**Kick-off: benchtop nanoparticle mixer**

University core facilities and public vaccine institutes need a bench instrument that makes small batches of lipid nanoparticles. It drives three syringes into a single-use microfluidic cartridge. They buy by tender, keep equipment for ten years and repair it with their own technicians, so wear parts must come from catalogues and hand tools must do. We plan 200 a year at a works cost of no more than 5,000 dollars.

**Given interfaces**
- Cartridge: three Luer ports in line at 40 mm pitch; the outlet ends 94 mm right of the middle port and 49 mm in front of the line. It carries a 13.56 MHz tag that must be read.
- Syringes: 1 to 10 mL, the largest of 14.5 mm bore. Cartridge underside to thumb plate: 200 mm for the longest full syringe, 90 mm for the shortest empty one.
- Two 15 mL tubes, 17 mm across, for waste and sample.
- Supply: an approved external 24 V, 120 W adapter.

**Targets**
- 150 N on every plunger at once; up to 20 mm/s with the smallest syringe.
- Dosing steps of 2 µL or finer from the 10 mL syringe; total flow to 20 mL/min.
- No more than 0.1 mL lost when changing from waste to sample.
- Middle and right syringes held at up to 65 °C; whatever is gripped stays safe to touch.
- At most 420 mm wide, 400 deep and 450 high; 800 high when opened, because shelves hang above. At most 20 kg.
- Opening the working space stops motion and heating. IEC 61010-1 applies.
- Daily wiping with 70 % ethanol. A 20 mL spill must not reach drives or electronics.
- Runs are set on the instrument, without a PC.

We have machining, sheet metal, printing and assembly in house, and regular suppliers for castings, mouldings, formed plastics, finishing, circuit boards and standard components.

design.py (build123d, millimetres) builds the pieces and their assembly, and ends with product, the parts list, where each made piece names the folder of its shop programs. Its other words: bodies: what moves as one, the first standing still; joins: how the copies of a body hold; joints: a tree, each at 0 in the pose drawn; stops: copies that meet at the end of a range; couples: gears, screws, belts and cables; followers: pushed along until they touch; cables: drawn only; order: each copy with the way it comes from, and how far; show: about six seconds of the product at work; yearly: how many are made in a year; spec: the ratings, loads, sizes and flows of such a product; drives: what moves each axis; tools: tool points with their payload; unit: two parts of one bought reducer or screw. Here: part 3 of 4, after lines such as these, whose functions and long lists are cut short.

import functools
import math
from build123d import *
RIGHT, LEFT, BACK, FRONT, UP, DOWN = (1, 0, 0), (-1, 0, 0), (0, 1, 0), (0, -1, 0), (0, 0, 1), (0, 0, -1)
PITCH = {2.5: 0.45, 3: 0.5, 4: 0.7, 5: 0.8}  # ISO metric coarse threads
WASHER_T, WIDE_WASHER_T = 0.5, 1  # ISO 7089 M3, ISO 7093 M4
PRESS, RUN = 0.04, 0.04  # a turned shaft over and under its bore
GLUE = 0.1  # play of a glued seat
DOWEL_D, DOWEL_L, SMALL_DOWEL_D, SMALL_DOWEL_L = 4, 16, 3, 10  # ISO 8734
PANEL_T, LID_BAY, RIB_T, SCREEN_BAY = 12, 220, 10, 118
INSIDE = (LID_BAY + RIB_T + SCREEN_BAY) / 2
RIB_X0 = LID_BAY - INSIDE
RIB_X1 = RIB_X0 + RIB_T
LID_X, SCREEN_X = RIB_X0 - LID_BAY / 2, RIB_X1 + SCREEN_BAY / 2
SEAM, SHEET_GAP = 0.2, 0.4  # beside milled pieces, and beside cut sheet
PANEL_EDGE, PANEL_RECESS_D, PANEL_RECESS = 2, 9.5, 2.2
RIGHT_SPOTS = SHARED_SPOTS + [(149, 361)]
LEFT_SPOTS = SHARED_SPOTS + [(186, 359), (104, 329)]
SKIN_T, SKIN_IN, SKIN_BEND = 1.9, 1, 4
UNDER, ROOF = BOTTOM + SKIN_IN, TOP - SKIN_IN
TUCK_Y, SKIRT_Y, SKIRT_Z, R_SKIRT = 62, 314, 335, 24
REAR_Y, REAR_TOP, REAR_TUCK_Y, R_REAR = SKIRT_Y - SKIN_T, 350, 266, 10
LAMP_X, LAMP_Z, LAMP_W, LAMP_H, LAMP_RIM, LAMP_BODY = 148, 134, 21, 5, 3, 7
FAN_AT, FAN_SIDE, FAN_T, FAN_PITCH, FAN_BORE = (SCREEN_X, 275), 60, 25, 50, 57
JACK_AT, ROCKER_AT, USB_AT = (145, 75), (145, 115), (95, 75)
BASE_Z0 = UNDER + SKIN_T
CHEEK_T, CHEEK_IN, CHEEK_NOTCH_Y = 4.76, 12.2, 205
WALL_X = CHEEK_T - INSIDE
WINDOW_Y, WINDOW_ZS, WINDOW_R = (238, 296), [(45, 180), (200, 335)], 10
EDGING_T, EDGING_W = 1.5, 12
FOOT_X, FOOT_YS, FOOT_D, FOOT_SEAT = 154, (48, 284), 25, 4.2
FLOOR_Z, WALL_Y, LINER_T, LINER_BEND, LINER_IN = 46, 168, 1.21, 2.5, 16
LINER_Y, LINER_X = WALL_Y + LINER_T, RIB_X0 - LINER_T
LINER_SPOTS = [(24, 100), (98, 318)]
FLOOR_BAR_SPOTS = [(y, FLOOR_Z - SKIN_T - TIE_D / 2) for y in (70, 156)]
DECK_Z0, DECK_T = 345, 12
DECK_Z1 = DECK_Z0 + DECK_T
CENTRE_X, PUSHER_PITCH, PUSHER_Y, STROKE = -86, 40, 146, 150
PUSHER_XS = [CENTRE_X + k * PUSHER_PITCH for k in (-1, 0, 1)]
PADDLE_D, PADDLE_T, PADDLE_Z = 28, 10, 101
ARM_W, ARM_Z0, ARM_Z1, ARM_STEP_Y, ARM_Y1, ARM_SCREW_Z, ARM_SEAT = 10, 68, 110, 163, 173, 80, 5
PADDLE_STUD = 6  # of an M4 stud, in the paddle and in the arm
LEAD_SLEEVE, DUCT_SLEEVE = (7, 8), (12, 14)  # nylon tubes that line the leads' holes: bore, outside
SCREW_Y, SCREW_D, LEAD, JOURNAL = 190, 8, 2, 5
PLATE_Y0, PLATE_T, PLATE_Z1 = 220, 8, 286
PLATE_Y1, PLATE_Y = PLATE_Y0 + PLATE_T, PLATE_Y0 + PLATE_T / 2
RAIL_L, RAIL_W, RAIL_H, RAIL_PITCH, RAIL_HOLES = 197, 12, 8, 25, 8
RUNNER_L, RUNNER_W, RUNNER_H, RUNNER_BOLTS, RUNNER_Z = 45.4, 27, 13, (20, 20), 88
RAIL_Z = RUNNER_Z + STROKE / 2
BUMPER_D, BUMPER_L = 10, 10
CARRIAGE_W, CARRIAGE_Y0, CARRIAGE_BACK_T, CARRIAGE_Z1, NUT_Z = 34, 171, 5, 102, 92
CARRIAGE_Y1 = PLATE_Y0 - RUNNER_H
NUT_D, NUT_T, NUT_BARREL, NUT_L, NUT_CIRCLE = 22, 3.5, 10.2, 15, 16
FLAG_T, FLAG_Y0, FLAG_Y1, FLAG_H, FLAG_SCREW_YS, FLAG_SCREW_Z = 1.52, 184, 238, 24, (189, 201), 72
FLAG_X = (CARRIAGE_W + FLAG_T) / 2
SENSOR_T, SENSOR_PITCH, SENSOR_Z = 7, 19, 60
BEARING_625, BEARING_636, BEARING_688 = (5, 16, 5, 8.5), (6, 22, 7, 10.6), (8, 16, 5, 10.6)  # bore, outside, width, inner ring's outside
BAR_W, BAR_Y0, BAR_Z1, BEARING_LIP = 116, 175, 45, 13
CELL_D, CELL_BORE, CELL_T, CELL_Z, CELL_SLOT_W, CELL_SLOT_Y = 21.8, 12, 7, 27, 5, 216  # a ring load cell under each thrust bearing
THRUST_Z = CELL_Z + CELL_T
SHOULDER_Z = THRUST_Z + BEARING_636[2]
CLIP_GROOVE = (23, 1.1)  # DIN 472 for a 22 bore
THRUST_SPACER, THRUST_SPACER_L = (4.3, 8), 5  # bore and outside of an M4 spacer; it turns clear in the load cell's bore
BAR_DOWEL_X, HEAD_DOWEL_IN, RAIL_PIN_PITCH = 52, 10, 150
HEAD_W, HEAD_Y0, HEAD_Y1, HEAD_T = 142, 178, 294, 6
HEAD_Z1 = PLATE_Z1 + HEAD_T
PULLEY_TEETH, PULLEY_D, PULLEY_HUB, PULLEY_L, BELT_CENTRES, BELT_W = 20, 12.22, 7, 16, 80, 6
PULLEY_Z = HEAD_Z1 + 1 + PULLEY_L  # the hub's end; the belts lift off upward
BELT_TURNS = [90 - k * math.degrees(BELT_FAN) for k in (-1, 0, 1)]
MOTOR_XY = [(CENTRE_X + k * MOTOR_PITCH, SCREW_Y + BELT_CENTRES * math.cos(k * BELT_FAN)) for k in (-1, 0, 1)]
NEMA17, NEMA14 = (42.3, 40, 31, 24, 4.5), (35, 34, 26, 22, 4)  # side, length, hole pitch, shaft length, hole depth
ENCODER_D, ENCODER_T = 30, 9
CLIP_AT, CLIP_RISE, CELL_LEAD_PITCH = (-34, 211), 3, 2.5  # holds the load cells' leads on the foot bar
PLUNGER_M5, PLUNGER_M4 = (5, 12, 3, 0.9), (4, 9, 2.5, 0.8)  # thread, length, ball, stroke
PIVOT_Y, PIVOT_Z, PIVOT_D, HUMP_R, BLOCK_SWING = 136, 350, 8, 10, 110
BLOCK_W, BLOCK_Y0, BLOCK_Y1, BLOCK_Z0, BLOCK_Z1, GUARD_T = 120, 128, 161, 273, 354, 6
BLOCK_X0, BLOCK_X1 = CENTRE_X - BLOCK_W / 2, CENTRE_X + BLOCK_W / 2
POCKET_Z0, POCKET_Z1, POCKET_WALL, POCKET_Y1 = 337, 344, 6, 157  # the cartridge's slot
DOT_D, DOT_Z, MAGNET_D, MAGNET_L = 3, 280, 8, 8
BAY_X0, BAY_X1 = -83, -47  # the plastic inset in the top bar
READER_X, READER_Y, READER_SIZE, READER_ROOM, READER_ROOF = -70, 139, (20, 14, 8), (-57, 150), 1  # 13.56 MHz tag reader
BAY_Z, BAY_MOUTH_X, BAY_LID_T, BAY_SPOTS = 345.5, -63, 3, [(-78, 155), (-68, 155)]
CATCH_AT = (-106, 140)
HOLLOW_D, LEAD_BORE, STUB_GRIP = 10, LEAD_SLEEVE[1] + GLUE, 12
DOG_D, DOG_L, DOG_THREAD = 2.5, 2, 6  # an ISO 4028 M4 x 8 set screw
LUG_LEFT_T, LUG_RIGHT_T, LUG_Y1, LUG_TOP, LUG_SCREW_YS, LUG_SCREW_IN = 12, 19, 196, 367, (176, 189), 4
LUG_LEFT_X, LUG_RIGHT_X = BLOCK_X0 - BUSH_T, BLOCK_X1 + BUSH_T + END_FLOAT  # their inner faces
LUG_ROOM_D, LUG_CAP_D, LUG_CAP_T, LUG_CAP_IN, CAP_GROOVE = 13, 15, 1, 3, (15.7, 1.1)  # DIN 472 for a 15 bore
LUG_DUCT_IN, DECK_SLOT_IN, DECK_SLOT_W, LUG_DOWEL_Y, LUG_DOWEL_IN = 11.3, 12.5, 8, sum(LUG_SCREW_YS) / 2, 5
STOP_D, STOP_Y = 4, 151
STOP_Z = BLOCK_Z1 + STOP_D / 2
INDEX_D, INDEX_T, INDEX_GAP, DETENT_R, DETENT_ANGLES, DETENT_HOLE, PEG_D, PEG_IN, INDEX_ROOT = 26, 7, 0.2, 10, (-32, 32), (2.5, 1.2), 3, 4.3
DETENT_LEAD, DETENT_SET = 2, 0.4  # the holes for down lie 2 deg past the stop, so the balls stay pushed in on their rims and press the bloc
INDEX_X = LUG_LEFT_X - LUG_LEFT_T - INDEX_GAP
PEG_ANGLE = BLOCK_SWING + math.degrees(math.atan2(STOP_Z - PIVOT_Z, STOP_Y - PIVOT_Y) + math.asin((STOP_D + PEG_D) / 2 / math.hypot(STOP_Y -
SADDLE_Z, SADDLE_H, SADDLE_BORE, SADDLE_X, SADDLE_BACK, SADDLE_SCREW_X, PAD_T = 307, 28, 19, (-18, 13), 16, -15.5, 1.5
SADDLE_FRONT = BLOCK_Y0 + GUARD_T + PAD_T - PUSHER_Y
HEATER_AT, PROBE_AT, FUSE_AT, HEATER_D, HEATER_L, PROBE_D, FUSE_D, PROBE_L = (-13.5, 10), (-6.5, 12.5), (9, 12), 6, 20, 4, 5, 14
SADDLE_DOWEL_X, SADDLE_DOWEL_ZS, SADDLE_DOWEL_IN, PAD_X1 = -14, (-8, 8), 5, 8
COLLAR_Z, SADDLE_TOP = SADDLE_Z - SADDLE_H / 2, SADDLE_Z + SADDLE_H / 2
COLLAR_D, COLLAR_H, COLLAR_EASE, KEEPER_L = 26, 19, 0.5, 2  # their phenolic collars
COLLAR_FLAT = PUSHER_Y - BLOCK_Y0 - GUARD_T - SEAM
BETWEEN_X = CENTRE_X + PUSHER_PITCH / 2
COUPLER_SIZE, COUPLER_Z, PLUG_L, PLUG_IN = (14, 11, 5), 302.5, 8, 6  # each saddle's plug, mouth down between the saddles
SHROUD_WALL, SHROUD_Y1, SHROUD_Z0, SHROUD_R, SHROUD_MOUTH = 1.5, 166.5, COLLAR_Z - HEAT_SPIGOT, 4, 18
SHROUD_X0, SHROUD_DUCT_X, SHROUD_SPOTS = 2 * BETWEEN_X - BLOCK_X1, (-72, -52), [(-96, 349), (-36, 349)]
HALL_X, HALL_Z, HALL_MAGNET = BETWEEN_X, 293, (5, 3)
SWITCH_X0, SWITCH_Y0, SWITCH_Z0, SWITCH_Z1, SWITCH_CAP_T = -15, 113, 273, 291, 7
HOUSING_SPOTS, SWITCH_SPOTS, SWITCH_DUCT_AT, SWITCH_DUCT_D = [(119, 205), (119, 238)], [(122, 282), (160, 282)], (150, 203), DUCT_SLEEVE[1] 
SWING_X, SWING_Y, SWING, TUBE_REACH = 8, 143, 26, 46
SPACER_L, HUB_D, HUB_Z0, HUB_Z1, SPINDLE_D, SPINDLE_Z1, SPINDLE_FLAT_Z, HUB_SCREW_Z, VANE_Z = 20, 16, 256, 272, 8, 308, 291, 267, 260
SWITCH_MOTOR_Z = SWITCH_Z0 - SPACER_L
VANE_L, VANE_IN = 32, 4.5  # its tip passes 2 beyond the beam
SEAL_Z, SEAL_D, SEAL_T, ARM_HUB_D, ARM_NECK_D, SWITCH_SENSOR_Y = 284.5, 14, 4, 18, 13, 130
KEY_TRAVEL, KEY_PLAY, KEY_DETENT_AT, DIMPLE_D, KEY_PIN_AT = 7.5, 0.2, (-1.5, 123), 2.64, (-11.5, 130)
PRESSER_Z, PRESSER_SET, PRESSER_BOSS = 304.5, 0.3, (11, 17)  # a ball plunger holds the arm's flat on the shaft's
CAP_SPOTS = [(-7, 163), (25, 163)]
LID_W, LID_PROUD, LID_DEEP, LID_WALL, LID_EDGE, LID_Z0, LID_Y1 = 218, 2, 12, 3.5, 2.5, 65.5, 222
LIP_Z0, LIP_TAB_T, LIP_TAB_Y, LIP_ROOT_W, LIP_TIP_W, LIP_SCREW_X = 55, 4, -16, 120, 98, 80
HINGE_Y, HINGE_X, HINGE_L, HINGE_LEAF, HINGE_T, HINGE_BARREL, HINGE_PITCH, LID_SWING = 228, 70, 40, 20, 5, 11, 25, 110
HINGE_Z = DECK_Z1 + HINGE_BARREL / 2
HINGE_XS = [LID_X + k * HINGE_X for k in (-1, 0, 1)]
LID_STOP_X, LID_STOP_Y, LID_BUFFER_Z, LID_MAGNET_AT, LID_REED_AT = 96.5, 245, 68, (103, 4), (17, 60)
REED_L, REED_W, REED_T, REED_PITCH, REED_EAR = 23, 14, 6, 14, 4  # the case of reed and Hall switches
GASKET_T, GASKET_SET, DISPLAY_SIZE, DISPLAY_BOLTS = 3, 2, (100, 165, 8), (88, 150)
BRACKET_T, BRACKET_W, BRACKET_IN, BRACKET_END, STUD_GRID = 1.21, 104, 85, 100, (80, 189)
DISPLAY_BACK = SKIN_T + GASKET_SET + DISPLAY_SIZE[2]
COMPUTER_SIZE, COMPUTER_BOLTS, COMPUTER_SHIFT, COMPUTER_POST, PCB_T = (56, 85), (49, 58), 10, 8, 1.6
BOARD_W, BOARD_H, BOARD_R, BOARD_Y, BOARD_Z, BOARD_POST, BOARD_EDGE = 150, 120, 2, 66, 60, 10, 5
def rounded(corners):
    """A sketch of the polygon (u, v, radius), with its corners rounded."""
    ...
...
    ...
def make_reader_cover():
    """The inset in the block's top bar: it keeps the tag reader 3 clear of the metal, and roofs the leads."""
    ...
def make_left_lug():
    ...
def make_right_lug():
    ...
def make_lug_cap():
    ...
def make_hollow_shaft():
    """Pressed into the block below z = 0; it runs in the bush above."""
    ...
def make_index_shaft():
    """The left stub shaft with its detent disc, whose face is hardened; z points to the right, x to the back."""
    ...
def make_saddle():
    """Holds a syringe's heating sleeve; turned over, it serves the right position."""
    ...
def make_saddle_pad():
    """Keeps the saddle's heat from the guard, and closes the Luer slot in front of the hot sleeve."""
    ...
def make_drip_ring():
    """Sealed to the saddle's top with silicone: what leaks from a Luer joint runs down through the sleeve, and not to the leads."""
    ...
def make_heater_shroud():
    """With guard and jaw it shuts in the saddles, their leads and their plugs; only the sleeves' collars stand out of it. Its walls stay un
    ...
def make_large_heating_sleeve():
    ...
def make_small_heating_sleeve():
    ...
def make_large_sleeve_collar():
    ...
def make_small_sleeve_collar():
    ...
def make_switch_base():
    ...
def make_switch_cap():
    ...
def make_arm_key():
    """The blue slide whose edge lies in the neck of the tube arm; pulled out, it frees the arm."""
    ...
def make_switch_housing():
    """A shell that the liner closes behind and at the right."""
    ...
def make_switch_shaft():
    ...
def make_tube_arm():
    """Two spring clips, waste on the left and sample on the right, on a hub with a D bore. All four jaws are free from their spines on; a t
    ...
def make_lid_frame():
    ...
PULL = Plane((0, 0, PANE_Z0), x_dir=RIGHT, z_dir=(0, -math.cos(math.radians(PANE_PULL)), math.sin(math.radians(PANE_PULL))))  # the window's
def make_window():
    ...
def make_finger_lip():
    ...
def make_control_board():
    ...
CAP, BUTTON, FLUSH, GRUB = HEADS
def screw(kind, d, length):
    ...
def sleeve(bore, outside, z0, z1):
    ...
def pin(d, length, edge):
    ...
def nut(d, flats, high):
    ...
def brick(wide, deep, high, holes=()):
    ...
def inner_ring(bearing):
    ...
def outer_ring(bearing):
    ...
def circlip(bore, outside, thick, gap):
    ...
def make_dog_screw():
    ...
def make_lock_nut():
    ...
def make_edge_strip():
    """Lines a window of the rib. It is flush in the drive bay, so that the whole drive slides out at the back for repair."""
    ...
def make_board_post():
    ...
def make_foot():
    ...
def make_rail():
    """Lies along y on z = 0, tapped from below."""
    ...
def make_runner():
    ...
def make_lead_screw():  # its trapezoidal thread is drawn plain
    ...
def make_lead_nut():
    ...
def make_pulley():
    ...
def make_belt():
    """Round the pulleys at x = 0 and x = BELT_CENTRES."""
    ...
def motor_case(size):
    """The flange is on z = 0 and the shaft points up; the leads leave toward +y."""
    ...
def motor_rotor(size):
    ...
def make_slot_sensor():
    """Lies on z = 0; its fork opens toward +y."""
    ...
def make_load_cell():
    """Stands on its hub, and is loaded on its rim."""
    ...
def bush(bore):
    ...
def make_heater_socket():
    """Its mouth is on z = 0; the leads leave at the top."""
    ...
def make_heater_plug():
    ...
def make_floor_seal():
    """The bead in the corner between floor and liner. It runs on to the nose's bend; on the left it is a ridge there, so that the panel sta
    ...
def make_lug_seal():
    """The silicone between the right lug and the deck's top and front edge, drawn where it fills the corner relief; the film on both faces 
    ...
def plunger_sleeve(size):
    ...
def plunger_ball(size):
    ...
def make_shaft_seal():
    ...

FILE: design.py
def hinge_leaf(way, x0, x1):  # the pin is drawn with the fixed leaf, and the friction cartridge is left out
    """The pin lies along x; the leaf points along y times way, and its barrel runs from x0 to x1."""
    r = HINGE_BARREL / 2
    with BuildPart() as leaf:
        extrude(plan(-r, rounded([(-HINGE_L / 2, way * (r + 0.3), 0), (-HINGE_L / 2, way * HINGE_LEAF, 3), (HINGE_L / 2, way * HINGE_LEAF, 3), (HINGE_L / 2, way * (r + 0.3), 0)])), HINGE_T, dir=UP)
        extrude(plan(-r, oblong(x0, x1, 0, way * (r + 1))), HINGE_T, dir=UP)
        with Locations(((x0 + x1) / 2, 0, 0)):
            Cylinder(r, x1 - x0, rotation=(0, 90, 0))
        Cylinder(2.5, HINGE_L - 1, rotation=(0, 90, 0), mode=Mode.ADD if way > 0 else Mode.SUBTRACT)
        countersunk([(s * HINGE_PITCH / 2, way * HINGE_PITCH / 2, HINGE_T - r) for s in (-1, 1)], UP, 4, HINGE_T)
    return leaf.part


def make_display():
    with BuildPart() as display:
        Box(*DISPLAY_SIZE, align=STANDING)
        drilled(at_z(DISPLAY_SIZE[2], grid(0, 0, *DISPLAY_BOLTS)), UP, 3, 5.5)
    return display.part


def make_computer():
    with BuildPart() as computer:
        with BuildSketch():
            RectangleRounded(*COMPUTER_SIZE, 3)
        extrude(amount=PCB_T)
        drilled(at_z(0, COMPUTER_SPOTS), DOWN, 2.75, PCB_T)
        for u, v, size in ((0, 5, (15, 15, 8)), (-18, -36, (14, 7, 14)), (0, -34, (14, 17, 16)), (24.5, COMPUTER_SHIFT, (5, 48, 9)), (0, 39, (22, 4, 6))):  # heat sink and sockets
            with Locations((u, v, PCB_T)):
                Box(*size, align=STANDING)
    return computer.part


def make_fan():
    with BuildPart() as fan:
        with BuildSketch():
            RectangleRounded(FAN_SIDE, FAN_SIDE, 4)
            Circle(FAN_BORE / 2, mode=Mode.SUBTRACT)
            with Locations(*grid(0, 0, FAN_PITCH, FAN_PITCH)):
                Circle(2.15, mode=Mode.SUBTRACT)
        extrude(amount=FAN_T)
        Cylinder(FAN_BORE / 4, FAN_T - 1, align=STANDING)
        with PolarLocations(FAN_BORE / 3 + 1, 3):  # struts
            Box(FAN_BORE / 3, 3, 2.4, align=STANDING)
        with Locations((0, 0, FAN_T / 2 + 1)), PolarLocations(FAN_BORE / 3 + 1, 7):  # blades
            Box(FAN_BORE / 4, 1, FAN_T - 5, rotation=(40, 0, 0))
    return fan.part


def make_power_socket():
    with BuildPart() as socket:
        add(turned([(0, -14), (6, -14), (6, 0), (6.9, 0), (6.9, 2), (3.15, 2), (3.15, -8), (1.25, -8), (1.25, 1), (0, 1)]))
        with Locations((0, 0, -14), (0, -4, -14)):  # solder tags
            Box(2.2, 0.4, 4.5, align=SUNK)
    return socket.part


def make_rocker_switch():
    with BuildPart() as switch:
        add(brick(21, 15, 2))
        Box(19, 12.7, 12.5, align=SUNK)
        extrude(Plane.XZ * rounded([(-8, 2, 0), (-8, 2.5, 0), (0, 2.8, 0), (8, 5.3, 0), (8, 2, 0)]), 5.5, both=True)
        extrude(Plane.XZ * rounded([(-10.1, -SKIN_T, 0), (10.1, -SKIN_T, 0), (9.5, -8, 0), (-9.5, -8, 0)]), 3, both=True)  # snap wedges
        with Locations((0, 0, -12.5), (7, 0, -12.5)):
            Box(0.8, 4.8, 7.5, align=SUNK)
    return switch.part


def make_usb_socket():
    """Stands behind the panel, on z = 0."""
    with BuildPart() as socket:
        add(brick(38, 10, 6))
        add(brick(19, 10, 24))
        Box(12.5, 5.1, 9, align=STANDING, mode=Mode.SUBTRACT)
        drilled([(x - USB_AT[0], 0, 0) for x, _ in USB_SPOTS], DOWN, 3, 6)
    return socket.part


def make_led():
    with BuildPart() as led:
        revolve(Plane.XZ * rounded([(0, 0, 0), (1.9, 0, 0), (1.9, 1, 0), (1.5, 1, 0), (1.5, 5.16, 1.4), (0, 5.16, 0)]), Axis.Z)
        with Locations((-1.25, 0, 0), (1.25, 0, 0)):
            Box(0.5, 0.5, 4, align=SUNK)
    return led.part


def make_cable_clip():
    with BuildPart() as clip:
        add(brick(10, 12, 6))
        with Locations((0, 0, CLIP_RISE)):
            Box(10, 3 * CELL_LEAD_PITCH, 2.4, mode=Mode.SUBTRACT)
    return clip.part


# Where the copies sit

def on_pushers(points):
    return [(x + u, y, z) for x in PUSHER_XS for u, y, z in points]


def facing(out, points, across=None):
    return [seat(point, out, across) for point in points]


def pointing(angle):
    return (*polar(1, angle), 0)


SCREW_XY = [(x, SCREW_Y) for x in PUSHER_XS]
PUSHERS = facing(UP, on_pushers([(0, 0, 0)]))
SCREW_AXES = [Location((*xy, 0), turn + 180) for xy, turn in zip(SCREW_XY, BELT_TURNS)]
MOTOR_AXES = [Location((*xy, 0), turn) for xy, turn in zip(MOTOR_XY, BELT_TURNS)]
BELTS = [Location((*xy, PULLEY_Z - (PULLEY_HUB + PULLEY_L) / 2), turn) for xy, turn in zip(SCREW_XY, BELT_TURNS)]
ON_FLAT = seat((JOURNAL / 2 - 0.5 + 5, 0, PULLEY_Z - PULLEY_HUB / 2), RIGHT)
THRUST_SEATS, TOP_SEATS = facing(UP, at_z(THRUST_Z, SCREW_XY)), facing(UP, at_z(PLATE_Z1, SCREW_XY))
SWING_AT = Pos(SWING_X, SWING_Y)
SWITCH_SEATS = [SWING_AT * Pos(Z=SWITCH_Z0 + k * BEARING_688[2]) for k in (0, 1)]
SADDLES = [seat((PUSHER_XS[1], PUSHER_Y, SADDLE_Z), UP, RIGHT), seat((PUSHER_XS[2], PUSHER_Y, SADDLE_Z), DOWN, LEFT)]
PADS = [seat((x, BLOCK_Y0 + GUARD_T, SADDLE_Z), BACK, across) for x, across in zip(PUSHER_XS[1:], (RIGHT, LEFT))]
HEATING_SLEEVES = facing(UP, [(x, PUSHER_Y, COLLAR_Z) for x in PUSHER_XS[1:]], RIGHT)
COUPLER_XY = [(BETWEEN_X + s * (COUPLER_SIZE[2] + SEAM) / 2, BLOCK_Y0 + GUARD_T + COUPLER_SIZE[1] / 2) for s in (-1, 1)]
COUPLERS = facing(UP, at_z(COUPLER_Z, COUPLER_XY), BACK)
LUG_CAP = seat((LUG_RIGHT_X + LUG_RIGHT_T - LUG_CAP_IN, PIVOT_Y, PIVOT_Z), RIGHT)

DETENTS = facing(LEFT, at_x(LUG_LEFT_X - LUG_LEFT_T, DETENT_SPOTS))
CATCH, KEY_DETENT = seat((*CATCH_AT, POCKET_Z1), DOWN), seat((*KEY_DETENT_AT, SWITCH_Z1))
PRESSER = seat((SWING_X, SWING_Y + SPINDLE_D / 2 + PLUNGER_M5[3] - PRESSER_SET, PRESSER_Z), FRONT)
HINGES = [Pos(x, HINGE_Y, HINGE_Z) for x in HINGE_XS]
STUDS = behind_screen(SKIN_T, grid(0, 0, *STUD_GRID))
COMPUTER_Z = SKIN_T + GASKET_SET + DISPLAY_SIZE[2] + COMPUTER_POST
LAMP_Y, REAR_IN, PANEL_X = SKIN_IN + SKIN_T, REAR_Y - SKIN_T, INSIDE + PANEL_T - PANEL_RECESS


def in_saddles(spot, z):
    return [(PUSHER_XS[k] + way * spot[0], PUSHER_Y + spot[1], z) for k, way in ((1, 1), (2, -1))]


SCREWS = {  # name: standard, thread, length, the way that the head faces, and where
    "Right panel screw": (BUTTON, 4, 20, RIGHT, at_x(PANEL_X, RIGHT_SPOTS)),
    "Left panel screw": (BUTTON, 4, 14, LEFT, at_x(-PANEL_X, LEFT_SPOTS)),
    "Foot screw": (CAP, 5, 12, DOWN, at_z(UNDER - FOOT_SEAT, FEET)),
    "Tuck screw": (BUTTON, 3, 6, DOWN, at_z(UNDER, TUCK_SPOTS)),
    "Skirt screw": (BUTTON, 3, 6, BACK, at_y(SKIRT_Y, SKIRT_SPOTS)),
    "Rear screw": (BUTTON, 3, 8, BACK, at_y(REAR_Y, REAR_SPOTS)),
    "Cover screw": (BUTTON, 3, 8, UP, at_z(DECK_Z1 + SKIN_T, COVER_SPOTS)),
    "Left liner screw": (BUTTON, 3, 5, RIGHT, at_x(WALL_X + LINER_T, LINER_SPOTS)),
    "Right liner screw": (BUTTON, 3, 6, LEFT, at_x(LINER_X, LINER_SPOTS)),
    "Drive foot screw": (FLUSH, 4, 16, DOWN, at_z(BASE_Z0, PLATE_FOOT_SPOTS + BAR_FOOT_SPOTS)),
    "Rib foot screw": (FLUSH, 4, 16, DOWN, at_z(BASE_Z0, RIB_FOOT_SPOTS)),
    "Rib screw": (FLUSH, 4, 20, RIGHT, at_x(RIB_X1, PLATE_EDGE_SPOTS + FLOOR_BAR_SPOTS + SWITCH_SPOTS + DECK_SPOTS)),
    "Cheek screw": (FLUSH, 4, 12, LEFT, at_x(-INSIDE, PLATE_EDGE_SPOTS + FLOOR_BAR_SPOTS + DECK_SPOTS)),
    "Tie screw": (FLUSH, 4, 20, LEFT, at_x(RIB_X0, RIGHT_SPOTS)),
    "Rail screw": (CAP, 4, 12, BACK, at_y(PLATE_Y1, RAIL_SPOTS)),
    "Bar screw": (CAP, 4, 16, BACK, at_y(PLATE_Y1, BAR_BACK_SPOTS)),
    "Thrust screw": (CAP, 4, 10, DOWN, at_z(THRUST_Z - THRUST_SPACER_L, SCREW_XY)),
    "Bumper screw": (CAP, 5, 16, FRONT, at_y(PLATE_Y0 - BUMPER_L, BUMPER_SPOTS)),
    "Sensor screw": (CAP, 3, 12, BACK, at_y(PLATE_Y1 + SENSOR_T, SENSOR_SPOTS)),
    "Head screw": (CAP, 4, 16, UP, at_z(HEAD_Z1, HEAD_SPOTS)),
    "Motor screw": (CAP, 3, 10, UP, at_z(HEAD_Z1 + WASHER_T, MOTOR_SPOTS)),
    "Runner screw": (CAP, 3, 8, FRONT, on_pushers(at_y(CARRIAGE_Y1 - CARRIAGE_BACK_T, grid(0, RUNNER_Z, *RUNNER_BOLTS)))),
    "Nut screw": (CAP, 3, 8, UP, on_pushers(at_z(NUT_Z + NUT_T, NUT_SPOTS))),
    "Flag screw": (BUTTON, 3, 6, RIGHT, on_pushers([(CARRIAGE_W / 2 + FLAG_T, y, FLAG_SCREW_Z) for y in FLAG_SCREW_YS])),
    "Arm screw": (CAP, 4, 35, FRONT, on_pushers([(0, PUSHER_Y - ARM_W / 2 + ARM_SEAT, ARM_SCREW_Z)])),
    "Paddle stud": (GRUB, 4, 2 * PADDLE_STUD, UP, on_pushers([(0, PUSHER_Y, PADDLE_Z + PADDLE_STUD)])),
    "Lug screw": (CAP, 4, 20, UP, at_z(LUG_TOP, LUG_SPOTS)),
    "Saddle screw": (FLUSH, 3, 16, FRONT, at_y(BLOCK_Y0, SADDLE_SPOTS)),
    "Heater set screw": (GRUB, 3, 3, BACK, in_saddles((HEATER_AT[0], SADDLE_BACK), SADDLE_Z)),
    "Reader screw": (FLUSH, 3, 8, UP, at_z(BLOCK_Z1, BAY_SPOTS)),
    "Shroud screw": (FLUSH, 3, 12, BACK, at_y(SHROUD_Y1, SHROUD_SPOTS)),
    "Hall switch screw": (BUTTON, 3, 12, FRONT, at_y(HEAD_Y0 - REED_T, HALL_SPOTS)),
    "Lid reed screw": (BUTTON, 3, 20, RIGHT, at_x(RIB_X1 + 2 * REED_T, LID_REED_SPOTS)),
    "Switch motor screw": (CAP, 3, 35, UP, at_z(SEAL_Z, SPACER_SPOTS)),
    "Hub set screw": (GRUB, 3, 6, FRONT, [(SWING_X, SWING_Y - HUB_D / 2, HUB_SCREW_Z)]),
    "Switch sensor screw": (CAP, 3, 16, LEFT, at_x(LINER_X - SENSOR_T, SWITCH_SENSOR_SPOTS)),
    "Housing screw": (FLUSH, 3, 16, RIGHT, at_x(RIB_X1, HOUSING_SPOTS)),
    "Switch cap screw": (FLUSH, 3, 12, UP, at_z(SWITCH_Z1 + SWITCH_CAP_T, CAP_SPOTS)),
    "Hinge screw": (FLUSH, 4, 12, UP, at_z(DECK_Z1 + HINGE_T, DECK_BOLT_SPOTS)),
    "Lid screw": (BUTTON, 4, 12, DOWN, at_z(DECK_Z1, LID_BOLT_SPOTS)),
    "Lip screw": (BUTTON, 3, 16, DOWN, at_z(LIP_Z0, LIP_SPOTS)),
    "Display screw": (BUTTON, 3, 6, INWARD, behind_screen(DISPLAY_BACK + BRACKET_T, grid(0, 0, *DISPLAY_BOLTS))),
    "Computer screw": (CAP, 2.5, 6, INWARD, behind_screen(COMPUTER_Z + PCB_T, COMPUTER_SPOTS)),
    "Board screw": (CAP, 3, 6, RIGHT, at_x(RIB_X1 + BOARD_POST + PCB_T, POST_SPOTS)),
    "Fan screw": (BUTTON, 4, 35, BACK, at_y(REAR_Y, FAN_SPOTS)),
    "USB screw": (BUTTON, 3, 6, BACK, at_y(REAR_Y, USB_SPOTS)),
}


def screws(name):
    *size, out, points = SCREWS[name]
    return [place * screw(*size) for place in facing(out, points)]


def copies(piece, places):
    return [place * piece for place in places]


if __name__ == "__main__":
    pulley, flat_switch, slot_sensor = make_pulley(), brick(REED_L, REED_W, REED_T, [(s * REED_PITCH / 2, REED_EAR) for s in (-1, 1)]), make_slot_sensor()
    washer, dowel, small_dowel = sleeve(3.2, 7, 0, WASHER_T), pin(DOWEL_D, DOWEL_L, 0.4), pin(SMALL_DOWEL_D, SMALL_DOWEL_L, 0.3)
    assembly = Compound(children=[
        Pos(Z=BASE_Z0) * make_base(),  # Base-1
        Pos(X=RIB_X0) * make_divider(),  # Divider-1
        Pos(X=-INSIDE) * make_cheek(),  # Cheek-1
        Pos(Z=DECK_Z0) * make_deck(),  # Deck-1
        *copies(make_tie_rod(), facing(RIGHT, at_x(RIB_X1, RIGHT_SPOTS))),  # Tie rod
        *copies(make_floor_bar(), facing(RIGHT, at_x(WALL_X, FLOOR_BAR_SPOTS))),  # Floor bar
        Pos(X=INSIDE) * make_right_panel(),  # Right panel-1
        Pos(X=-INSIDE) * make_left_panel(),  # Left panel-1
        Location() * make_fascia(),  # Fascia-1
        Location() * make_sill(),  # Sill-1
        Location() * make_top_cover(),  # Top cover-1
        Location() * make_rear_panel(),  # Rear panel-1
        Location() * make_liner(),  # Liner-1
        Location() * make_floor_seal(),  # Floor seal-1
        *copies(make_edge_strip(), facing(RIGHT, [(RIB_X0 + EDGING_W / 2, sum(WINDOW_Y) / 2, sum(zs) / 2) for zs in WINDOW_ZS], BACK)),  # Edge strip
        seat((RIB_X1 + 1, *SWITCH_DUCT_AT), LEFT) * sleeve(*DUCT_SLEEVE, 0, 13),  # Duct sleeve-1
        *copies(make_foot(), facing(UP, at_z(UNDER, FEET))),  # Foot

        Pos(Y=PLATE_Y0) * make_drive_plate(),  # Drive plate-1
        Location() * make_foot_bar(),  # Foot bar-1
        Pos(Z=PLATE_Z1) * make_motor_plate(),  # Motor plate-1
        *copies(dowel, facing(FRONT, at_y(PLATE_Y1, BAR_DOWEL_SPOTS)) + facing(UP, at_z(PLATE_Z1 - HEAD_DOWEL_IN, HEAD_DOWEL_SPOTS))),  # Plate dowel
        *copies(small_dowel, facing(FRONT, at_y(PLATE_Y1, RAIL_PIN_SPOTS))),  # Rail pin
        *copies(make_rail(), facing(FRONT, on_pushers([(0, PLATE_Y0, RAIL_Z)]), RIGHT)),  # Rail
        *copies(make_runner(), facing(FRONT, on_pushers([(0, PLATE_Y0, RUNNER_Z)]), RIGHT)),  # Runner
        *copies(sleeve(5.2, BUMPER_D, 0, BUMPER_L), facing(FRONT, at_y(PLATE_Y0, BUMPER_SPOTS))),  # Bumper
        *copies(make_carriage(), PUSHERS),  # Carriage
        *copies(make_home_flag(), facing(RIGHT, on_pushers([(CARRIAGE_W / 2, 0, 0)]), BACK)),  # Home flag
        *copies(make_pusher_arm(), PUSHERS),  # Pusher arm
        *copies(make_load_cell(), facing(UP, at_z(CELL_Z, SCREW_XY))),  # Load cell
        *copies(make_paddle(), facing(UP, on_pushers([(0, PUSHER_Y, PADDLE_Z)]))),  # Paddle
        *copies(make_lead_screw(), SCREW_AXES),  # Lead screw
        *copies(make_thrust_collar(), SCREW_AXES),  # Thrust collar
        *copies(make_lead_nut(), facing(UP, at_z(NUT_Z, SCREW_XY), RIGHT)),  # Lead nut
        *copies(inner_ring(BEARING_636), THRUST_SEATS),  # Thrust bearing inner
        *copies(outer_ring(BEARING_636), THRUST_SEATS),  # Thrust bearing outer
        *copies(inner_ring(BEARING_625), TOP_SEATS),  # Screw bearing inner
        *copies(outer_ring(BEARING_625), TOP_SEATS),  # Screw bearing outer
        *copies(circlip(19, CLIP_GROOVE[0], 1, 3), facing(UP, at_z(SHOULDER_Z, SCREW_XY), FRONT)),  # Bore circlip
        *copies(sleeve(*THRUST_SPACER, 0, THRUST_SPACER_L), facing(DOWN, at_z(THRUST_Z, SCREW_XY))),  # Thrust spacer
        *copies(pulley, [axis * seat((0, 0, PULLEY_Z), DOWN, RIGHT) for axis in SCREW_AXES + MOTOR_AXES]),  # Pulley
        *copies(screw(GRUB, 3, 5), [axis * ON_FLAT for axis in SCREW_AXES + MOTOR_AXES]),  # Pulley set screw
        *copies(make_belt(), BELTS),  # Belt
        *copies(motor_case(NEMA17), facing(UP, at_z(PLATE_Z1, MOTOR_XY), RIGHT)),  # Pusher motor
        *copies(washer, facing(UP, at_z(HEAD_Z1, MOTOR_SPOTS))),  # Motor washer
        *copies(motor_rotor(NEMA17), [axis * Pos(Z=PLATE_Z1) for axis in MOTOR_AXES]),  # Pusher rotor
        *copies(pin(ENCODER_D, ENCODER_T, 1), facing(DOWN, at_z(PLATE_Z1 - NEMA17[1], MOTOR_XY))),  # Encoder
        *copies(slot_sensor, facing(BACK, on_pushers([(FLAG_X, PLATE_Y1, SENSOR_Z)]), LEFT)),  # Home sensor
        Pos(*CLIP_AT, BAR_Z1) * make_cable_clip(),  # Cable clip-1

        Location() * make_block(),  # Block-1
        Pos(X=LUG_LEFT_X - LUG_LEFT_T) * make_left_lug(),  # Left lug-1
        Pos(X=LUG_RIGHT_X) * make_right_lug(),  # Right lug-1
        Pos(X=LUG_RIGHT_X) * make_lug_seal(),  # Lug seal-1
        *copies(small_dowel, facing(UP, at_z(DECK_Z1 - LUG_DOWEL_IN, LUG_DOWEL_SPOTS))),  # Lug dowel
        LUG_CAP * make_lug_cap(),  # Lug cap-1
        LUG_CAP * Pos(Z=LUG_CAP_T) * circlip(12, CAP_GROOVE[0], 1, 2),  # Cap circlip-1
        seat((BLOCK_X1, PIVOT_Y, PIVOT_Z), RIGHT) * make_hollow_shaft(),  # Hollow shaft-1
        seat((INDEX_X, PIVOT_Y, PIVOT_Z), RIGHT, BACK) * make_index_shaft(),  # Index shaft-1
        Pos(BLOCK_X0 + STUB_GRIP / 2, PIVOT_Y, PIVOT_Z + (PIVOT_D - RUN) / 2 + DOG_THREAD) * make_dog_screw(),  # Index set screw-1
        seat((BAY_X1, PIVOT_Y, PIVOT_Z), RIGHT) * sleeve(*LEAD_SLEEVE, 0, 28),  # Pivot sleeve-1
        seat((LUG_RIGHT_X + LUG_DUCT_IN, WALL_Y, PIVOT_Z), FRONT) * sleeve(*LEAD_SLEEVE, 0, 26),  # Lug sleeve-1
        seat((LUG_LEFT_X, PIVOT_Y, PIVOT_Z), RIGHT) * bush(PIVOT_D),  # Bush-1
        seat((LUG_RIGHT_X, PIVOT_Y, PIVOT_Z), LEFT) * bush(HOLLOW_D),  # Large bush-1
        seat((LUG_LEFT_X - LUG_LEFT_T - 6, STOP_Y, STOP_Z), RIGHT) * pin(STOP_D, 24, 0.4),  # Left stop pin-1
        seat((LUG_RIGHT_X + 6, STOP_Y, STOP_Z), LEFT) * pin(STOP_D, 12, 0.4),  # Right stop pin-1
        seat((INDEX_X - PEG_IN, *polar(INDEX_D / 2 - 7, PEG_ANGLE, PIVOT_Y, PIVOT_Z)), (0, *polar(1, PEG_ANGLE))) * pin(PEG_D, 12, 0.3),  # Index peg-1
        *copies(plunger_sleeve(PLUNGER_M5), DETENTS + [PRESSER]),  # Detent
        *copies(plunger_ball(PLUNGER_M5), [at * Pos(Z=-DETENT_SET) for at in DETENTS] + [PRESSER * Pos(Z=-PRESSER_SET)]),  # Detent ball
        *copies(plunger_sleeve(PLUNGER_M4), [CATCH, KEY_DETENT]),  # Catch
        *copies(plunger_ball(PLUNGER_M4), [CATCH, KEY_DETENT]),  # Catch ball
        *copies(make_saddle(), SADDLES),  # Saddle
        *copies(make_saddle_pad(), PADS),  # Saddle pad
        *copies(make_drip_ring(), facing(UP, [(x, PUSHER_Y, SADDLE_TOP) for x in PUSHER_XS[1:]])),  # Drip ring
        Location() * make_heater_shroud(),  # Heater shroud-1
        *copies(small_dowel, facing(FRONT, at_y(PUSHER_Y + SADDLE_FRONT + SADDLE_DOWEL_IN, SADDLE_DOWEL_SPOTS))),  # Saddle dowel
        HEATING_SLEEVES[0] * make_large_heating_sleeve(),  # Large heating sleeve-1
        HEATING_SLEEVES[1] * make_small_heating_sleeve(),  # Small heating sleeve-1
        HEATING_SLEEVES[0] * make_large_sleeve_collar(),  # Large sleeve collar-1
        HEATING_SLEEVES[1] * make_small_sleeve_collar(),  # Small sleeve collar-1
        *copies(pin(DOT_D, KEEPER_L, 0.2), facing(BACK, [(x, PUSHER_Y - COLLAR_FLAT - GLUE, DOT_Z) for x in PUSHER_XS[1:]])),  # Collar magnet
        *copies(pin(HEATER_D, HEATER_L, 0.3), facing(UP, in_saddles(HEATER_AT, SADDLE_TOP - HEATER_L))),  # Heater
        *copies(pin(PROBE_D, PROBE_L, 0.5), facing(UP, in_saddles(PROBE_AT, SADDLE_TOP - PROBE_L))),  # Thermistor
        *copies(pin(FUSE_D, PROBE_L, 0.5), facing(UP, in_saddles(FUSE_AT, SADDLE_TOP - PROBE_L))),  # Thermal fuse
        *copies(make_heater_socket(), COUPLERS),  # Heater socket
        *copies(make_heater_plug(), COUPLERS),  # Heater plug
        seat((READER_X, READER_Y, BLOCK_Z1 - READER_ROOF), DOWN, RIGHT) * brick(*READER_SIZE),  # Tag reader-1
        Location() * make_reader_cover(),  # Reader cover-1
        *copies(pin(DOT_D, GUARD_T, 0.2), facing(BACK, [(x, BLOCK_Y0, DOT_Z) for x in PUSHER_XS[1:]])),  # Sleeve magnet
        seat((HALL_X, SHROUD_Y1, HALL_Z), FRONT) * pin(*HALL_MAGNET, 0.2),  # Block magnet-1
        seat((HALL_X, HEAD_Y0, HALL_Z), FRONT, LEFT) * flat_switch,  # Hall switch-1

        Location() * make_switch_base(),  # Switch base-1
        Location() * make_switch_cap(),  # Switch cap-1
        *copies(dowel, facing(UP, at_z(SWITCH_Z1, ARM_STOP_SPOTS))),  # Arm stop pin
        Location() * make_arm_key(),  # Arm key-1
        Pos(*KEY_PIN_AT, SWITCH_Z0) * pin(PEG_D, 20, 0.3),  # Key pin-1
        Location() * make_switch_housing(),  # Switch housing-1
        SWING_AT * make_switch_shaft(),  # Switch shaft-1
        SWING_AT * make_tube_arm(),  # Tube arm-1
        SWING_AT * seat((0, PRESSER_BOSS[1], PRESSER_Z), BACK) * sleeve(5, 6, -8, 0),  # Arm insert-1
        SWING_AT * Pos(Z=SWITCH_MOTOR_Z) * motor_case(NEMA14),  # Switch motor-1
        SWING_AT * seat((0, 0, SWITCH_MOTOR_Z), UP, FRONT) * motor_rotor(NEMA14),  # Switch rotor-1
        *copies(sleeve(3.2, 6, 0, SPACER_L), facing(UP, at_z(SWITCH_MOTOR_Z, SPACER_SPOTS))),  # Motor spacer
        *copies(inner_ring(BEARING_688), SWITCH_SEATS),  # Switch bearing inner
        *copies(outer_ring(BEARING_688), SWITCH_SEATS),  # Switch bearing outer
        SWING_AT * Pos(Z=SEAL_Z) * make_shaft_seal(),  # Shaft seal-1
        SWING_AT * seat((HUB_D / 2 - VANE_IN, 0, VANE_Z), RIGHT) * pin(PEG_D, VANE_L, 0.5),  # Vane pin-1
        seat((LINER_X, SWITCH_SENSOR_Y, VANE_Z), LEFT, UP) * slot_sensor,  # Home sensor-4
        *copies(sleeve(3, 4, -6, 0), facing(RIGHT, at_x(LINER_X, HOUSING_SPOTS)) + facing(DOWN, at_z(LID_Z0, LIP_SPOTS))),  # Small insert

        Pos(X=LID_X) * make_lid_frame(),  # Lid frame-1
        Pos(X=LID_X) * PULL.location * make_window(),  # Window-1
        Pos(X=LID_X) * make_finger_lip(),  # Finger lip-1
        Pos(X=LID_X) * seat((*LID_MAGNET_AT, LID_Z0), DOWN) * pin(MAGNET_D, MAGNET_L, 0.2),  # Switch magnet-1
        *copies(flat_switch, facing(RIGHT, [(RIB_X1 + k * REED_T, LID_REED_AT[0] - REED_EAR, LID_REED_AT[1]) for k in (0, 1)], DOWN)),  # Reed switch
        *copies(hinge_leaf(1, -HINGE_L / 2, 4.8), HINGES),  # Hinge fixed leaf
        *copies(hinge_leaf(-1, 5, HINGE_L / 2), HINGES),  # Hinge moving leaf
        *copies(sleeve(4.3, 12, 0, WIDE_WASHER_T), facing(UP, at_z(DECK_Z1 + HINGE_T, LID_BOLT_SPOTS))),  # Hinge washer
        *copies(sleeve(4, 5, -8, 0), facing(DOWN, at_z(DECK_Z1 + HINGE_T + WIDE_WASHER_T, LID_BOLT_SPOTS))),  # Large insert
        *copies(turned([(0, 0), (6, 0), (5.05, -6), (0, -6)]), facing(DOWN, [(LID_X + s * LID_STOP_X, LID_STOP_Y, DECK_Z1) for s in (-1, 1)])),  # Open buffer
        *copies(turned([(0, 0), (4, 0), (3.4, -2.2), (0, -2.2)]), facing(BACK, [(x, CHEEK_IN, LID_BUFFER_Z) for x in (WALL_X + 8, RIB_X0 - 8)])),  # Shut buffer

        SCREEN.location * make_display_bracket(),  # Display bracket-1

        SCREEN.offset(SKIN_T).location * make_display_gasket(),  # Display gasket-1
        SCREEN.offset(SKIN_T + GASKET_SET).location * make_display(),  # Touchscreen-1
        SCREEN.offset(COMPUTER_Z).location * make_computer(),  # Display computer-1
        *copies(sleeve(2.5, 4.2, 0, COMPUTER_POST), facing(INWARD, behind_screen(DISPLAY_BACK, COMPUTER_SPOTS))),  # Computer post
        *copies(turned([(0, 0), (2.25, 0), (2.25, 1), (1.5, 1), (1.5, 8), (0, 8)]), facing(INWARD, STUDS)),  # Weld stud
        *copies(washer, [place * Pos(Z=BRACKET_T) for place in facing(INWARD, STUDS)]),  # Stud washer
        *copies(nut(3, 5.5, 2.4), [place * Pos(Z=BRACKET_T + WASHER_T) for place in facing(INWARD, STUDS)]),  # Stud nut
        seat((LAMP_X, LAMP_Y, LAMP_Z), FRONT, RIGHT) * make_light_guide(),  # Light guide-1
        Pos(LAMP_X, LAMP_Y + LAMP_BODY / 2, LAMP_Z - LAMP_H / 2 - LAMP_RIM - 1) * make_led(),  # Status LED-1
        BOARD.location * make_control_board(),  # Control board-1
        *copies(make_board_post(), facing(RIGHT, at_x(RIB_X1, POST_SPOTS))),  # Board post
        seat((FAN_AT[0], REAR_IN, FAN_AT[1]), FRONT, RIGHT) * make_fan(),  # Fan-1
        *copies(make_lock_nut(), facing(FRONT, at_y(REAR_IN - FAN_T, FAN_SPOTS))),  # Fan nut
        seat((JACK_AT[0], REAR_Y, JACK_AT[1]), BACK, LEFT) * make_power_socket(),  # Power socket-1
        seat((JACK_AT[0], REAR_IN, JACK_AT[1]), FRONT) * nut(12, 14, 4.3),  # Power socket nut-1
        seat((ROCKER_AT[0], REAR_Y, ROCKER_AT[1]), BACK, RIGHT) * make_rocker_switch(),  # Power switch-1
        seat((USB_AT[0], REAR_IN, USB_AT[1]), FRONT, RIGHT) * make_usb_socket(),  # USB socket-1
        *copies(turned([(1.5, -0.9), (2.1, -0.9), (2.1, 0), (3.15, 0), (3.15, 1.5), (1.5, 1.5)]), facing(FRONT, at_y(REAR_IN, SKIRT_SPOTS))),  # Clinch nut

        *screws("Right panel screw"),  # Right panel screw
        *screws("Left panel screw"),  # Left panel screw
        *screws("Foot screw"),  # Foot screw
        *screws("Tuck screw"),  # Tuck screw
        *screws("Skirt screw"),  # Skirt screw
        *screws("Rear screw"),  # Rear screw
        *screws("Cover screw"),  # Cover screw
        *screws("Left liner screw"),  # Left liner screw
        *screws("Right liner screw"),  # Right liner screw
        *screws("Drive foot screw"),  # Drive foot screw
        *screws("Rib foot screw"),  # Rib foot screw
        *screws("Rib screw"),  # Rib screw
        *screws("Cheek screw"),  # Cheek screw
        *screws("Tie screw"),  # Tie screw
        *screws("Rail screw"),  # Rail screw
        *screws("Bar screw"),  # Bar screw
        *screws("Thrust screw"),  # Thrust screw
        *screws("Bumper screw"),  # Bumper screw
        *screws("Sensor screw"),  # Sensor screw
        *screws("Head screw"),  # Head screw
        *screws("Motor screw"),  # Motor screw
        *screws("Runner screw"),  # Runner screw
        *screws("Nut screw"),  # Nut screw
        *screws("Flag screw"),  # Flag screw
        *screws("Arm screw"),  # Arm screw
        *screws("Paddle stud"),  # Paddle stud
        *screws("Lug screw"),  # Lug screw
        *screws("Saddle screw"),  # Saddle screw
        *screws("Heater set screw"),  # Heater set screw
        *screws("Reader screw"),  # Reader screw
        *screws("Shroud screw"),  # Shroud screw
        *screws("Hall switch screw"),  # Hall switch screw
        *screws("Lid reed screw"),  # Lid reed screw
        *screws("Switch motor screw"),  # Switch motor screw
        *screws("Hub set screw"),  # Hub set screw
        *screws("Switch sensor screw"),  # Switch sensor screw
        *screws("Housing screw"),  # Housing screw
        *screws("Switch cap screw"),  # Switch cap screw
        *screws("Hinge screw"),  # Hinge screw
        *screws("Lid screw"),  # Lid screw
        *screws("Lip screw"),  # Lip screw
        *screws("Display screw"),  # Display screw
        *screws("Computer screw"),  # Computer screw
        *screws("Board screw"),  # Board screw
        *screws("Fan screw"),  # Fan screw
        *screws("USB screw"),  # USB screw
    ])


# The product

def named(name, *numbers):
    """Copies by number; with no number, all screws of that name."""
    return [f"{name}-{n}" for n in numbers or range(1, len(SCREWS[name][4]) + 1)]


def first(name, count):
    return named(name, *range(1, count + 1))


def share(name, k):
    """The screws of that name on pusher k."""
    every = named(name)
    return every[(k - 1) * len(every) // 3:k * len(every) // 3]


def made(material, finish, *names):
    return {name: {"folder": name.lower().replace(" ", "_"), "material": material, "finish": finish} for name in names}


def bought(what, material, finish, grams, **more):
    return {"bought": what, "material": material, "finish": finish, "grams": grams, **more}


def dowel_pin(d, length):
    return bought(f"hardened dowel pin {d} m6 x {length}, stainless, ISO 8734", "stainless steel 420", "ground steel", round(0.0061 * d * d * length, 1))


def threads(male, d, spots, z0, z1, pitch=None):
    return [{"male": male, "d": d, "pitch": pitch or PITCH[d], "from": [x, y, z0], "to": [x, y, z1]} for x, y in spots]


ALUMINIUM, SHEET, BLACK, WHITE, ORIGIN = "aluminium 6061-T6", "aluminium 5052-H32", "black anodised", "#f4f4f0 paint", [(0, 0)]
GUIDE = "profile rail and carriage miniature 12, long, rail tapped M4 from below, 197 long, 3.72 kN"
SPINDLE = "lead screw Tr8 x 2, 266 long, both ends turned to 5 h6, with flanged polymer nut"
PUSHER_MOTOR = "stepper motor NEMA 17, 42 x 40, 1.8 deg, 0.42 N m, 1.7 A, with 500-line encoder"
SWITCH_MOTOR = "stepper motor NEMA 14, 35 x 34, 1.8 deg, 0.18 N m, 0.8 A"
DETENT_M5, DETENT_M4 = "stainless ball plunger M5 x 12, heavy spring, 15 to 22 N", "stainless ball plunger M4 x 9, 4 to 9 N"
HINGE, JACK = "friction torque hinge 40 x 40, 0.5 N m, M4, fixed pin", "DC power jack 5.5 x 2.5 for a 12 mm panel hole, 24 V 5 A"
THRUST_BEARING = "deep groove ball bearing 636, 6 x 22 x 7, C0 1.37 kN"  # bears 340 N along its axis
COUPLER = "wire-to-wire connector, 4 poles, 2 pitch, 3 A, 105 C, keyed and latched"
DARK_SCREWS = ("Bumper screw", "Saddle screw", "Reader screw", "Shroud screw", "Lug screw", "Switch cap screw", "Lip screw")
PIECES = {
    **made(ALUMINIUM, "aluminium", "Base", "Tie rod", "Floor bar", "Foot bar", "Motor plate", "Switch shaft"),
    **made(ALUMINIUM, BLACK, "Divider", "Deck", "Drive plate", "Carriage", "Pusher arm", "Paddle", "Block", "Left lug", "Right lug", "Lug cap", "Saddle",
           "Large heating sleeve", "Small heating sleeve", "Switch base", "Switch cap"),
    **made(ALUMINIUM, WHITE, "Cheek"),
    **made(SHEET, WHITE, "Fascia", "Sill", "Top cover", "Rear panel", "Liner"),
    **made(SHEET, "aluminium", "Display bracket", "Home flag"),
    **made("ABS", "#1c1c1e paint", "Right panel", "Left panel"),
    **made("ABS", "black plastic", "Finger lip"),
    **made("stainless steel 303", "stainless steel", "Hollow shaft", "Thrust collar"),
    **made("steel C45", "blackened steel", "Index shaft"),
    **made("phenolic laminate", "black plastic", "Saddle pad", "Drip ring", "Large sleeve collar", "Small sleeve collar"),
    **made("acetal (POM)", "#1f5fd0 plastic", "Arm key"),
    **made("PA12", WHITE, "Switch housing"),
    **made("PA12", "black plastic", "Tube arm", "Reader cover", "Heater shroud"),
    **made("PBT-GF30", "#2f9be0 paint", "Lid frame"),
    **made("PETG", "clear", "Window"),
    **made("acrylic", "#dcdcdc plastic", "Light guide"),
    **made("foam", "black rubber", "Display gasket"),
    **made("FR4", "green plastic", "Control board"),
    **{name: {"bought": f"{kind} M{d}x{length}", "finish": "blackened steel" if name in DARK_SCREWS else "stainless steel"} for name, (kind, d, length, _, _) in SCREWS.items()},
    "Foot": bought("rubber foot 25 x 15 with a steel washer moulded in, screw hole M5, 15 kg", "rubber", "black rubber", 7),
    "Edge strip": bought("self-adhesive rubber strip 12 x 1.5, 360 long", "rubber", "black rubber", 8),
    "Duct sleeve": bought("nylon tube 14 x 12, cut to 13", "PA6", "black plastic", 0.6),
    "Floor seal": bought("neutral silicone sealant, white, bead of 2", "silicone", "white rubber", 1.6),
    "Lug seal": bought("neutral silicone sealant, black", "silicone", "black rubber", 0.4),
    "Plate dowel": dowel_pin(DOWEL_D, DOWEL_L),
    "Arm stop pin": dowel_pin(DOWEL_D, DOWEL_L),
    "Saddle dowel": bought("dowel pin 3 m6 x 10, austenitic stainless, ISO 2338", "stainless steel 303", "stainless steel", 0.55),  # it conducts little heat
    "Rail pin": dowel_pin(SMALL_DOWEL_D, SMALL_DOWEL_L),
    "Lug dowel": dowel_pin(SMALL_DOWEL_D, SMALL_DOWEL_L),
    "Pivot sleeve": bought("nylon tube 8 x 7, cut to 28", "PA6", "black plastic", 0.4),
    "Lug sleeve": bought("nylon tube 8 x 7, cut to 26", "PA6", "black plastic", 0.35),
    "Rail": bought(GUIDE, "bearing steel", "ground steel", 128, threads=threads(False, 4, [(0, z - RAIL_Z) for z in RAIL_ZS], 0, RAIL_H)),
    "Runner": bought(GUIDE, "bearing steel", "ground steel", 54, threads=threads(False, 3, grid(0, 0, *RUNNER_BOLTS), RUNNER_H, RUNNER_H - 3.5)),
    "Bumper": bought("polyurethane bumper sleeve 10 x 5.2 x 10, 90 Shore A", "TPU", "black rubber", 0.7),
    "Load cell": bought("through-hole load cell 22 x 12 x 7, 500 N, safe to 750 N, 2 mV/V, with lead", "stainless steel 304", "stainless steel", 11),
    "Lead screw": bought(SPINDLE, "stainless steel 304", "stainless steel", 79),
    "Lead nut": bought(SPINDLE, "acetal (POM)", "black plastic", 2.5),
    "Thrust bearing inner": bought(THRUST_BEARING, "bearing steel", "ground steel", 3),
    "Thrust bearing outer": bought(THRUST_BEARING, "bearing steel", "ground steel", 10),
    "Screw bearing inner": {"bought": "BEARING 625"},
    "Screw bearing outer": {"bought": "BEARING 625"},
    "Bore circlip": bought("bore circlip DIN 472 22 x 1, groove 23 x 1.1", "spring steel", "blackened steel", 1, flexible=True),
    "Cap circlip": bought("bore circlip DIN 472 15 x 1, groove 15.7 x 1.1, stainless", "stainless spring steel 301", "stainless steel", 0.5, flexible=True),
    "Thrust spacer": bought("aluminium round spacer M4 x 5, plain, outside 8", "aluminium 6061", "aluminium", 0.5),
    "Pulley": bought("timing pulley GT2, 20 teeth, 6 mm belt, bore 5", "aluminium 6061", "aluminium", 6,
                     threads=[{"male": False, "d": 3, "pitch": PITCH[3], "from": [JOURNAL / 2, 0, PULLEY_HUB / 2], "to": [8, 0, PULLEY_HUB / 2]}]),
    "Pulley set screw": {"bought": "ISO4026 M3x5"},
    "Belt": bought("timing belt round-tooth 2 mm, 6 wide, endless, 200 long, 100 teeth", "rubber", "black rubber", 1.5, flexible=True),
    "Pusher motor": bought(PUSHER_MOTOR, "mild steel", "black paint", 225, threads=threads(False, 3, grid(0, 0, NEMA17[2], NEMA17[2]), 0, -NEMA17[4])),
    "Motor washer": {"bought": "ISO7089 M3"},
    "Pusher rotor": bought(PUSHER_MOTOR, "mild steel", "steel", 55),
    "Encoder": bought(PUSHER_MOTOR, "PC", "black plastic", 10),
    "Home sensor": bought("slotted optical switch, 5 mm slot, 5 V, with lead", "PC", "black plastic", 4),
    "Cable clip": bought("adhesive cable clip 10 x 12 for three 2 mm leads", "PA6", "white plastic", 0.5),
    "Bush": bought("flanged plain bush 8 x 10 x 7.5, flange 15, plastic", "acetal (POM)", "dark grey plastic", 0.5),
    "Large bush": bought("flanged plain bush 10 x 12 x 7.5, flange 17, plastic", "acetal (POM)", "dark grey plastic", 0.6),
    "Left stop pin": bought("hardened dowel pin 4 m6 x 24, steel, ISO 8734", "hardened steel, 60 HRC", "ground steel", 2.4),
    "Right stop pin": bought("hardened dowel pin 4 m6 x 12, steel, ISO 8734", "hardened steel, 60 HRC", "ground steel", 1.2),
    "Index peg": bought("hardened dowel pin 3 m6 x 12, steel, ISO 8734", "hardened steel, 60 HRC", "ground steel", 0.7),
    "Index set screw": bought("set screw with dog point M4 x 8, 45H, ISO 4028", "hardened steel", "blackened steel", 0.6, threads=threads(True, 4, ORIGIN, 0, -DOG_THREAD)),
    "Key pin": {"bought": "ISO2338 3x20"},
    "Vane pin": {"bought": "ISO2338 3x32"},
    "Detent": bought(DETENT_M5, "stainless steel 303", "stainless steel", 1.4, threads=threads(True, 5, ORIGIN, -PLUNGER_M5[1], 0)),
    "Detent ball": bought(DETENT_M5, "stainless steel 420", "stainless steel", 0.11),
    "Catch": bought(DETENT_M4, "stainless steel 303", "stainless steel", 0.7, threads=threads(True, 4, ORIGIN, -PLUNGER_M4[1], 0)),
    "Catch ball": bought(DETENT_M4, "stainless steel 420", "stainless steel", 0.06),
    "Heater": bought("cartridge heater 6 x 20, 24 V 40 W, lead end potted in silicone", "stainless steel 304", "stainless steel", 4),
    "Thermistor": bought("NTC thermistor probe 4 x 14, 10 k, potted", "stainless steel 304", "stainless steel", 1),
    "Thermal fuse": bought("thermal fuse 98 C, 3 A, potted in a closed insulating ceramic sleeve 5 x 14, both leads at one end", "ceramic", "white plastic", 1),
    "Heater socket": bought(COUPLER, "PA6", "black plastic", 0.9),
    "Heater plug": bought(COUPLER, "PA6", "black plastic", 0.6),
    "Tag reader": bought("RFID reader module 13.56 MHz, ferrite-backed, potted, 20 x 14 x 8, 5 V", "ABS", "black plastic", 4),
    "Sleeve magnet": {"bought": "MAGNET 3x6"},
    "Collar magnet": bought("disc magnet 3 x 2, N42SH, 150 C", "neodymium", "nickel", 0.1),
    "Switch magnet": {"bought": "MAGNET 8x8"},
    "Block magnet": bought("disc magnet 5 x 3, N42SH, 150 C", "neodymium", "nickel", 0.45),
    "Hall switch": bought("flat Hall switch 23 x 14 x 6, element 1 under its face, on at 8 to 13 mT, off at 5.5 or more, 5 V, open collector, with lead", "ABS", "black plastic", 4),
    "Reed switch": bought("flat reed switch 23 x 14 x 6, normally open, 10 to 12 AT, 0.5 A, with lead", "ABS", "black plastic", 4),
    "Switch motor": bought(SWITCH_MOTOR, "mild steel", "black paint", 140, threads=threads(False, 3, grid(0, 0, NEMA14[2], NEMA14[2]), 0, -NEMA14[4])),
    "Switch rotor": bought(SWITCH_MOTOR, "mild steel", "steel", 30),
    "Motor spacer": bought("aluminium round spacer M3 x 20, plain, outside 6", "aluminium 6061", "aluminium", 1.1),
    "Switch bearing inner": {"bought": "BEARING 688"},
    "Switch bearing outer": {"bought": "BEARING 688"},
    "Shaft seal": bought("rotary shaft seal 8 x 14 x 4, FKM", "rubber FKM", "black rubber", 0.8),
    "Small insert": {"bought": "INSERT M3x6"},
    "Large insert": {"bought": "INSERT M4x8"},
    "Arm insert": {"bought": "INSERT M5x8"},
    "Hinge washer": bought("large or penny washer ISO7093 M4, 12 x 1, zinc steel", "mild steel", "zinc steel", 0.8),
    "Hinge fixed leaf": bought(HINGE, "zinc die-cast", "black powder coated", 38.5),
    "Hinge moving leaf": bought(HINGE, "zinc die-cast", "black powder coated", 26.6),
    "Open buffer": {"bought": "FOOT 12x6"},
    "Shut buffer": {"bought": "FOOT 8x2.2"},
    "Touchscreen": bought("7 inch capacitive touch display 100 x 165 x 8, 5 V 2.5 W", "glass", "#3a3a3c paint", 230,
                          threads=threads(False, 3, grid(0, 0, *DISPLAY_BOLTS), DISPLAY_SIZE[2], DISPLAY_SIZE[2] - 5.5)),
    "Display computer": bought("single-board computer 85 x 56, 5 V 5 W", "FR4", "green plastic", 46),
    "Computer post": {"bought": "STANDOFF M2.5x8"},
    "Weld stud": bought("weld stud M3 x 8, ISO 13918 PT, aluminium AlMg3", SHEET, "aluminium", 0.16, threads=threads(True, 3, ORIGIN, 1, 8)),
    "Stud washer": {"bought": "ISO7089 M3"},
    "Stud nut": {"bought": "ISO4032 M3"},
    "Status LED": {"bought": "LED 3", "finish": "white plastic"},
    "Board post": bought("brass hexagon pillar M3 x 10 with 6 mm stud", "brass", "brass", 2.2,
                         threads=threads(True, 3, ORIGIN, 0, -6) + threads(False, 3, ORIGIN, BOARD_POST, BOARD_POST - 6)),
    "Fan": bought("axial fan 60 x 60 x 25, 24 V, 38 m3/h, 2 W", "PBT-GF30", "black plastic", 60),
    "Fan nut": {"bought": "ISO10511 M4"},
    "Power socket": bought(JACK, "PBT-GF30", "black plastic", 4, threads=threads(True, 12, ORIGIN, 0, -14, pitch=1)),
    "Power socket nut": bought(JACK, "brass", "nickel", 2, threads=threads(False, 12, ORIGIN, 0, 4.3, pitch=1)),
    "Power switch": bought("rectangular rocker switch 21 x 15, cut-out 19.2 x 13, 1-pole, 10 A", "PA6", "black plastic", 4),
    "USB socket": bought("panel USB-A socket with lead, M3 at 30", "PVC", "black plastic", 15, threads=threads(False, 3, [(x - USB_AT[0], 0) for x, _ in USB_SPOTS], 0, 6)),
    "Clinch nut": {"bought": "CLINCH M3"},
}

AXES = list(zip((1, 2, 3), "LCR"))
HEATED = [(1, "Large"), (2, "Small")]
BODIES = {
    "frame": ["Base-1"],
    **{f"pusher {n}": [f"{name}-{k}" for name in ("Carriage", "Runner", "Lead nut", "Home flag", "Pusher arm", "Paddle stud", "Paddle", "Arm screw")]
       + share("Runner screw", k) + share("Nut screw", k) + share("Flag screw", k) for k, n in AXES},
    **{f"screw {n}": [f"{name}-{k}" for name in ("Lead screw", "Thrust collar", "Thrust spacer", "Thrust screw", "Pulley", "Pulley set screw", "Thrust bearing inner", "Screw bearing inner")] for k, n in AXES},
    **{f"rotor {n}": [f"Pusher rotor-{k}", f"Pulley-{k + 3}", f"Pulley set screw-{k + 3}"] for k, n in AXES},
    "block": [f"{name}-1" for name in ("Block", "Hollow shaft", "Pivot sleeve", "Index shaft", "Index peg", "Index set screw", "Catch", "Catch ball",
                                         "Large heating sleeve", "Small heating sleeve", "Large sleeve collar", "Small sleeve collar", "Heater shroud", "Block magnet",
                                         "Tag reader", "Reader cover")] + first("Saddle dowel", 4)
    + [f"{name}-{k}" for name in ("Saddle", "Saddle pad", "Saddle screw", "Heater", "Heater set screw", "Thermistor", "Thermal fuse", "Sleeve magnet",
                                     "Collar magnet", "Heater socket", "Heater plug", "Drip ring", "Shroud screw", "Reader screw") for k in (1, 2)],
    **{f"detent ball {k}": [f"Detent ball-{k}"] for k in (1, 2)},
    "tube arm": ["Tube arm-1", "Switch shaft-1", "Switch rotor-1", "Vane pin-1", "Hub set screw-1", "Arm insert-1", "Detent-3", "Detent ball-3"] + first("Switch bearing inner", 2),
    "key": ["Arm key-1"],
    "key ball": ["Catch ball-2"],
    "lid": ["Lid frame-1", "Window-1", "Finger lip-1", "Switch magnet-1"] + first("Hinge moving leaf", 3) + first("Hinge washer", 6) + first("Large insert", 6)
    + named("Small insert", 3, 4, 5) + named("Lid screw") + named("Lip screw"),
}


def joined(how, host, *pieces):
    return [[piece, host, how] for piece in pieces]


JOINS = [
    *joined("press", "Motor plate-1", *first("Screw bearing outer", 3)), *joined("press", "Drive plate-1", *first("Plate dowel", 4), *first("Rail pin", 6)),
    *[[f"Thrust collar-{k}", f"Lead screw-{k}", "press"] for k in (1, 2, 3)],
    *joined("glue", "Foot bar-1", "Cable clip-1"), *joined("glue", "Divider-1", "Duct sleeve-1", *first("Edge strip", 2)), *joined("glue", "Floor seal-1", "Sill-1", "Liner-1"),
    *joined("glue", "Lug seal-1", "Deck-1", "Right lug-1"),
    *joined("glue", "Block-1", "Pivot sleeve-1"), *joined("glue", "Right lug-1", "Lug sleeve-1"),
    *joined("press", "Left lug-1", "Bush-1", "Left stop pin-1", "Lug dowel-1"), *joined("press", "Right lug-1", "Large bush-1", "Right stop pin-1", "Lug dowel-2"),
    *joined("press", "Block-1", "Hollow shaft-1"), *joined("press", "Index shaft-1", "Index peg-1"), *joined("press", "Switch cap-1", *first("Arm stop pin", 2)),
    *joined("glue", "Block-1", *first("Heater socket", 2), *first("Sleeve magnet", 2)), *joined("glue", "Reader cover-1", "Tag reader-1"), *joined("glue", "Heater shroud-1", "Block magnet-1"),
    *[join for k in (1, 2) for join in joined("press", f"Saddle-{k}", *named("Saddle dowel", 2 * k - 1, 2 * k))],
    *[join for k, size in HEATED for join in joined("glue", f"{size} sleeve collar-1", f"{size} heating sleeve-1", f"Collar magnet-{k}")],
    *[[f"Collar magnet-{k}", f"Sleeve magnet-{k}", "magnet"] for k in (1, 2)],
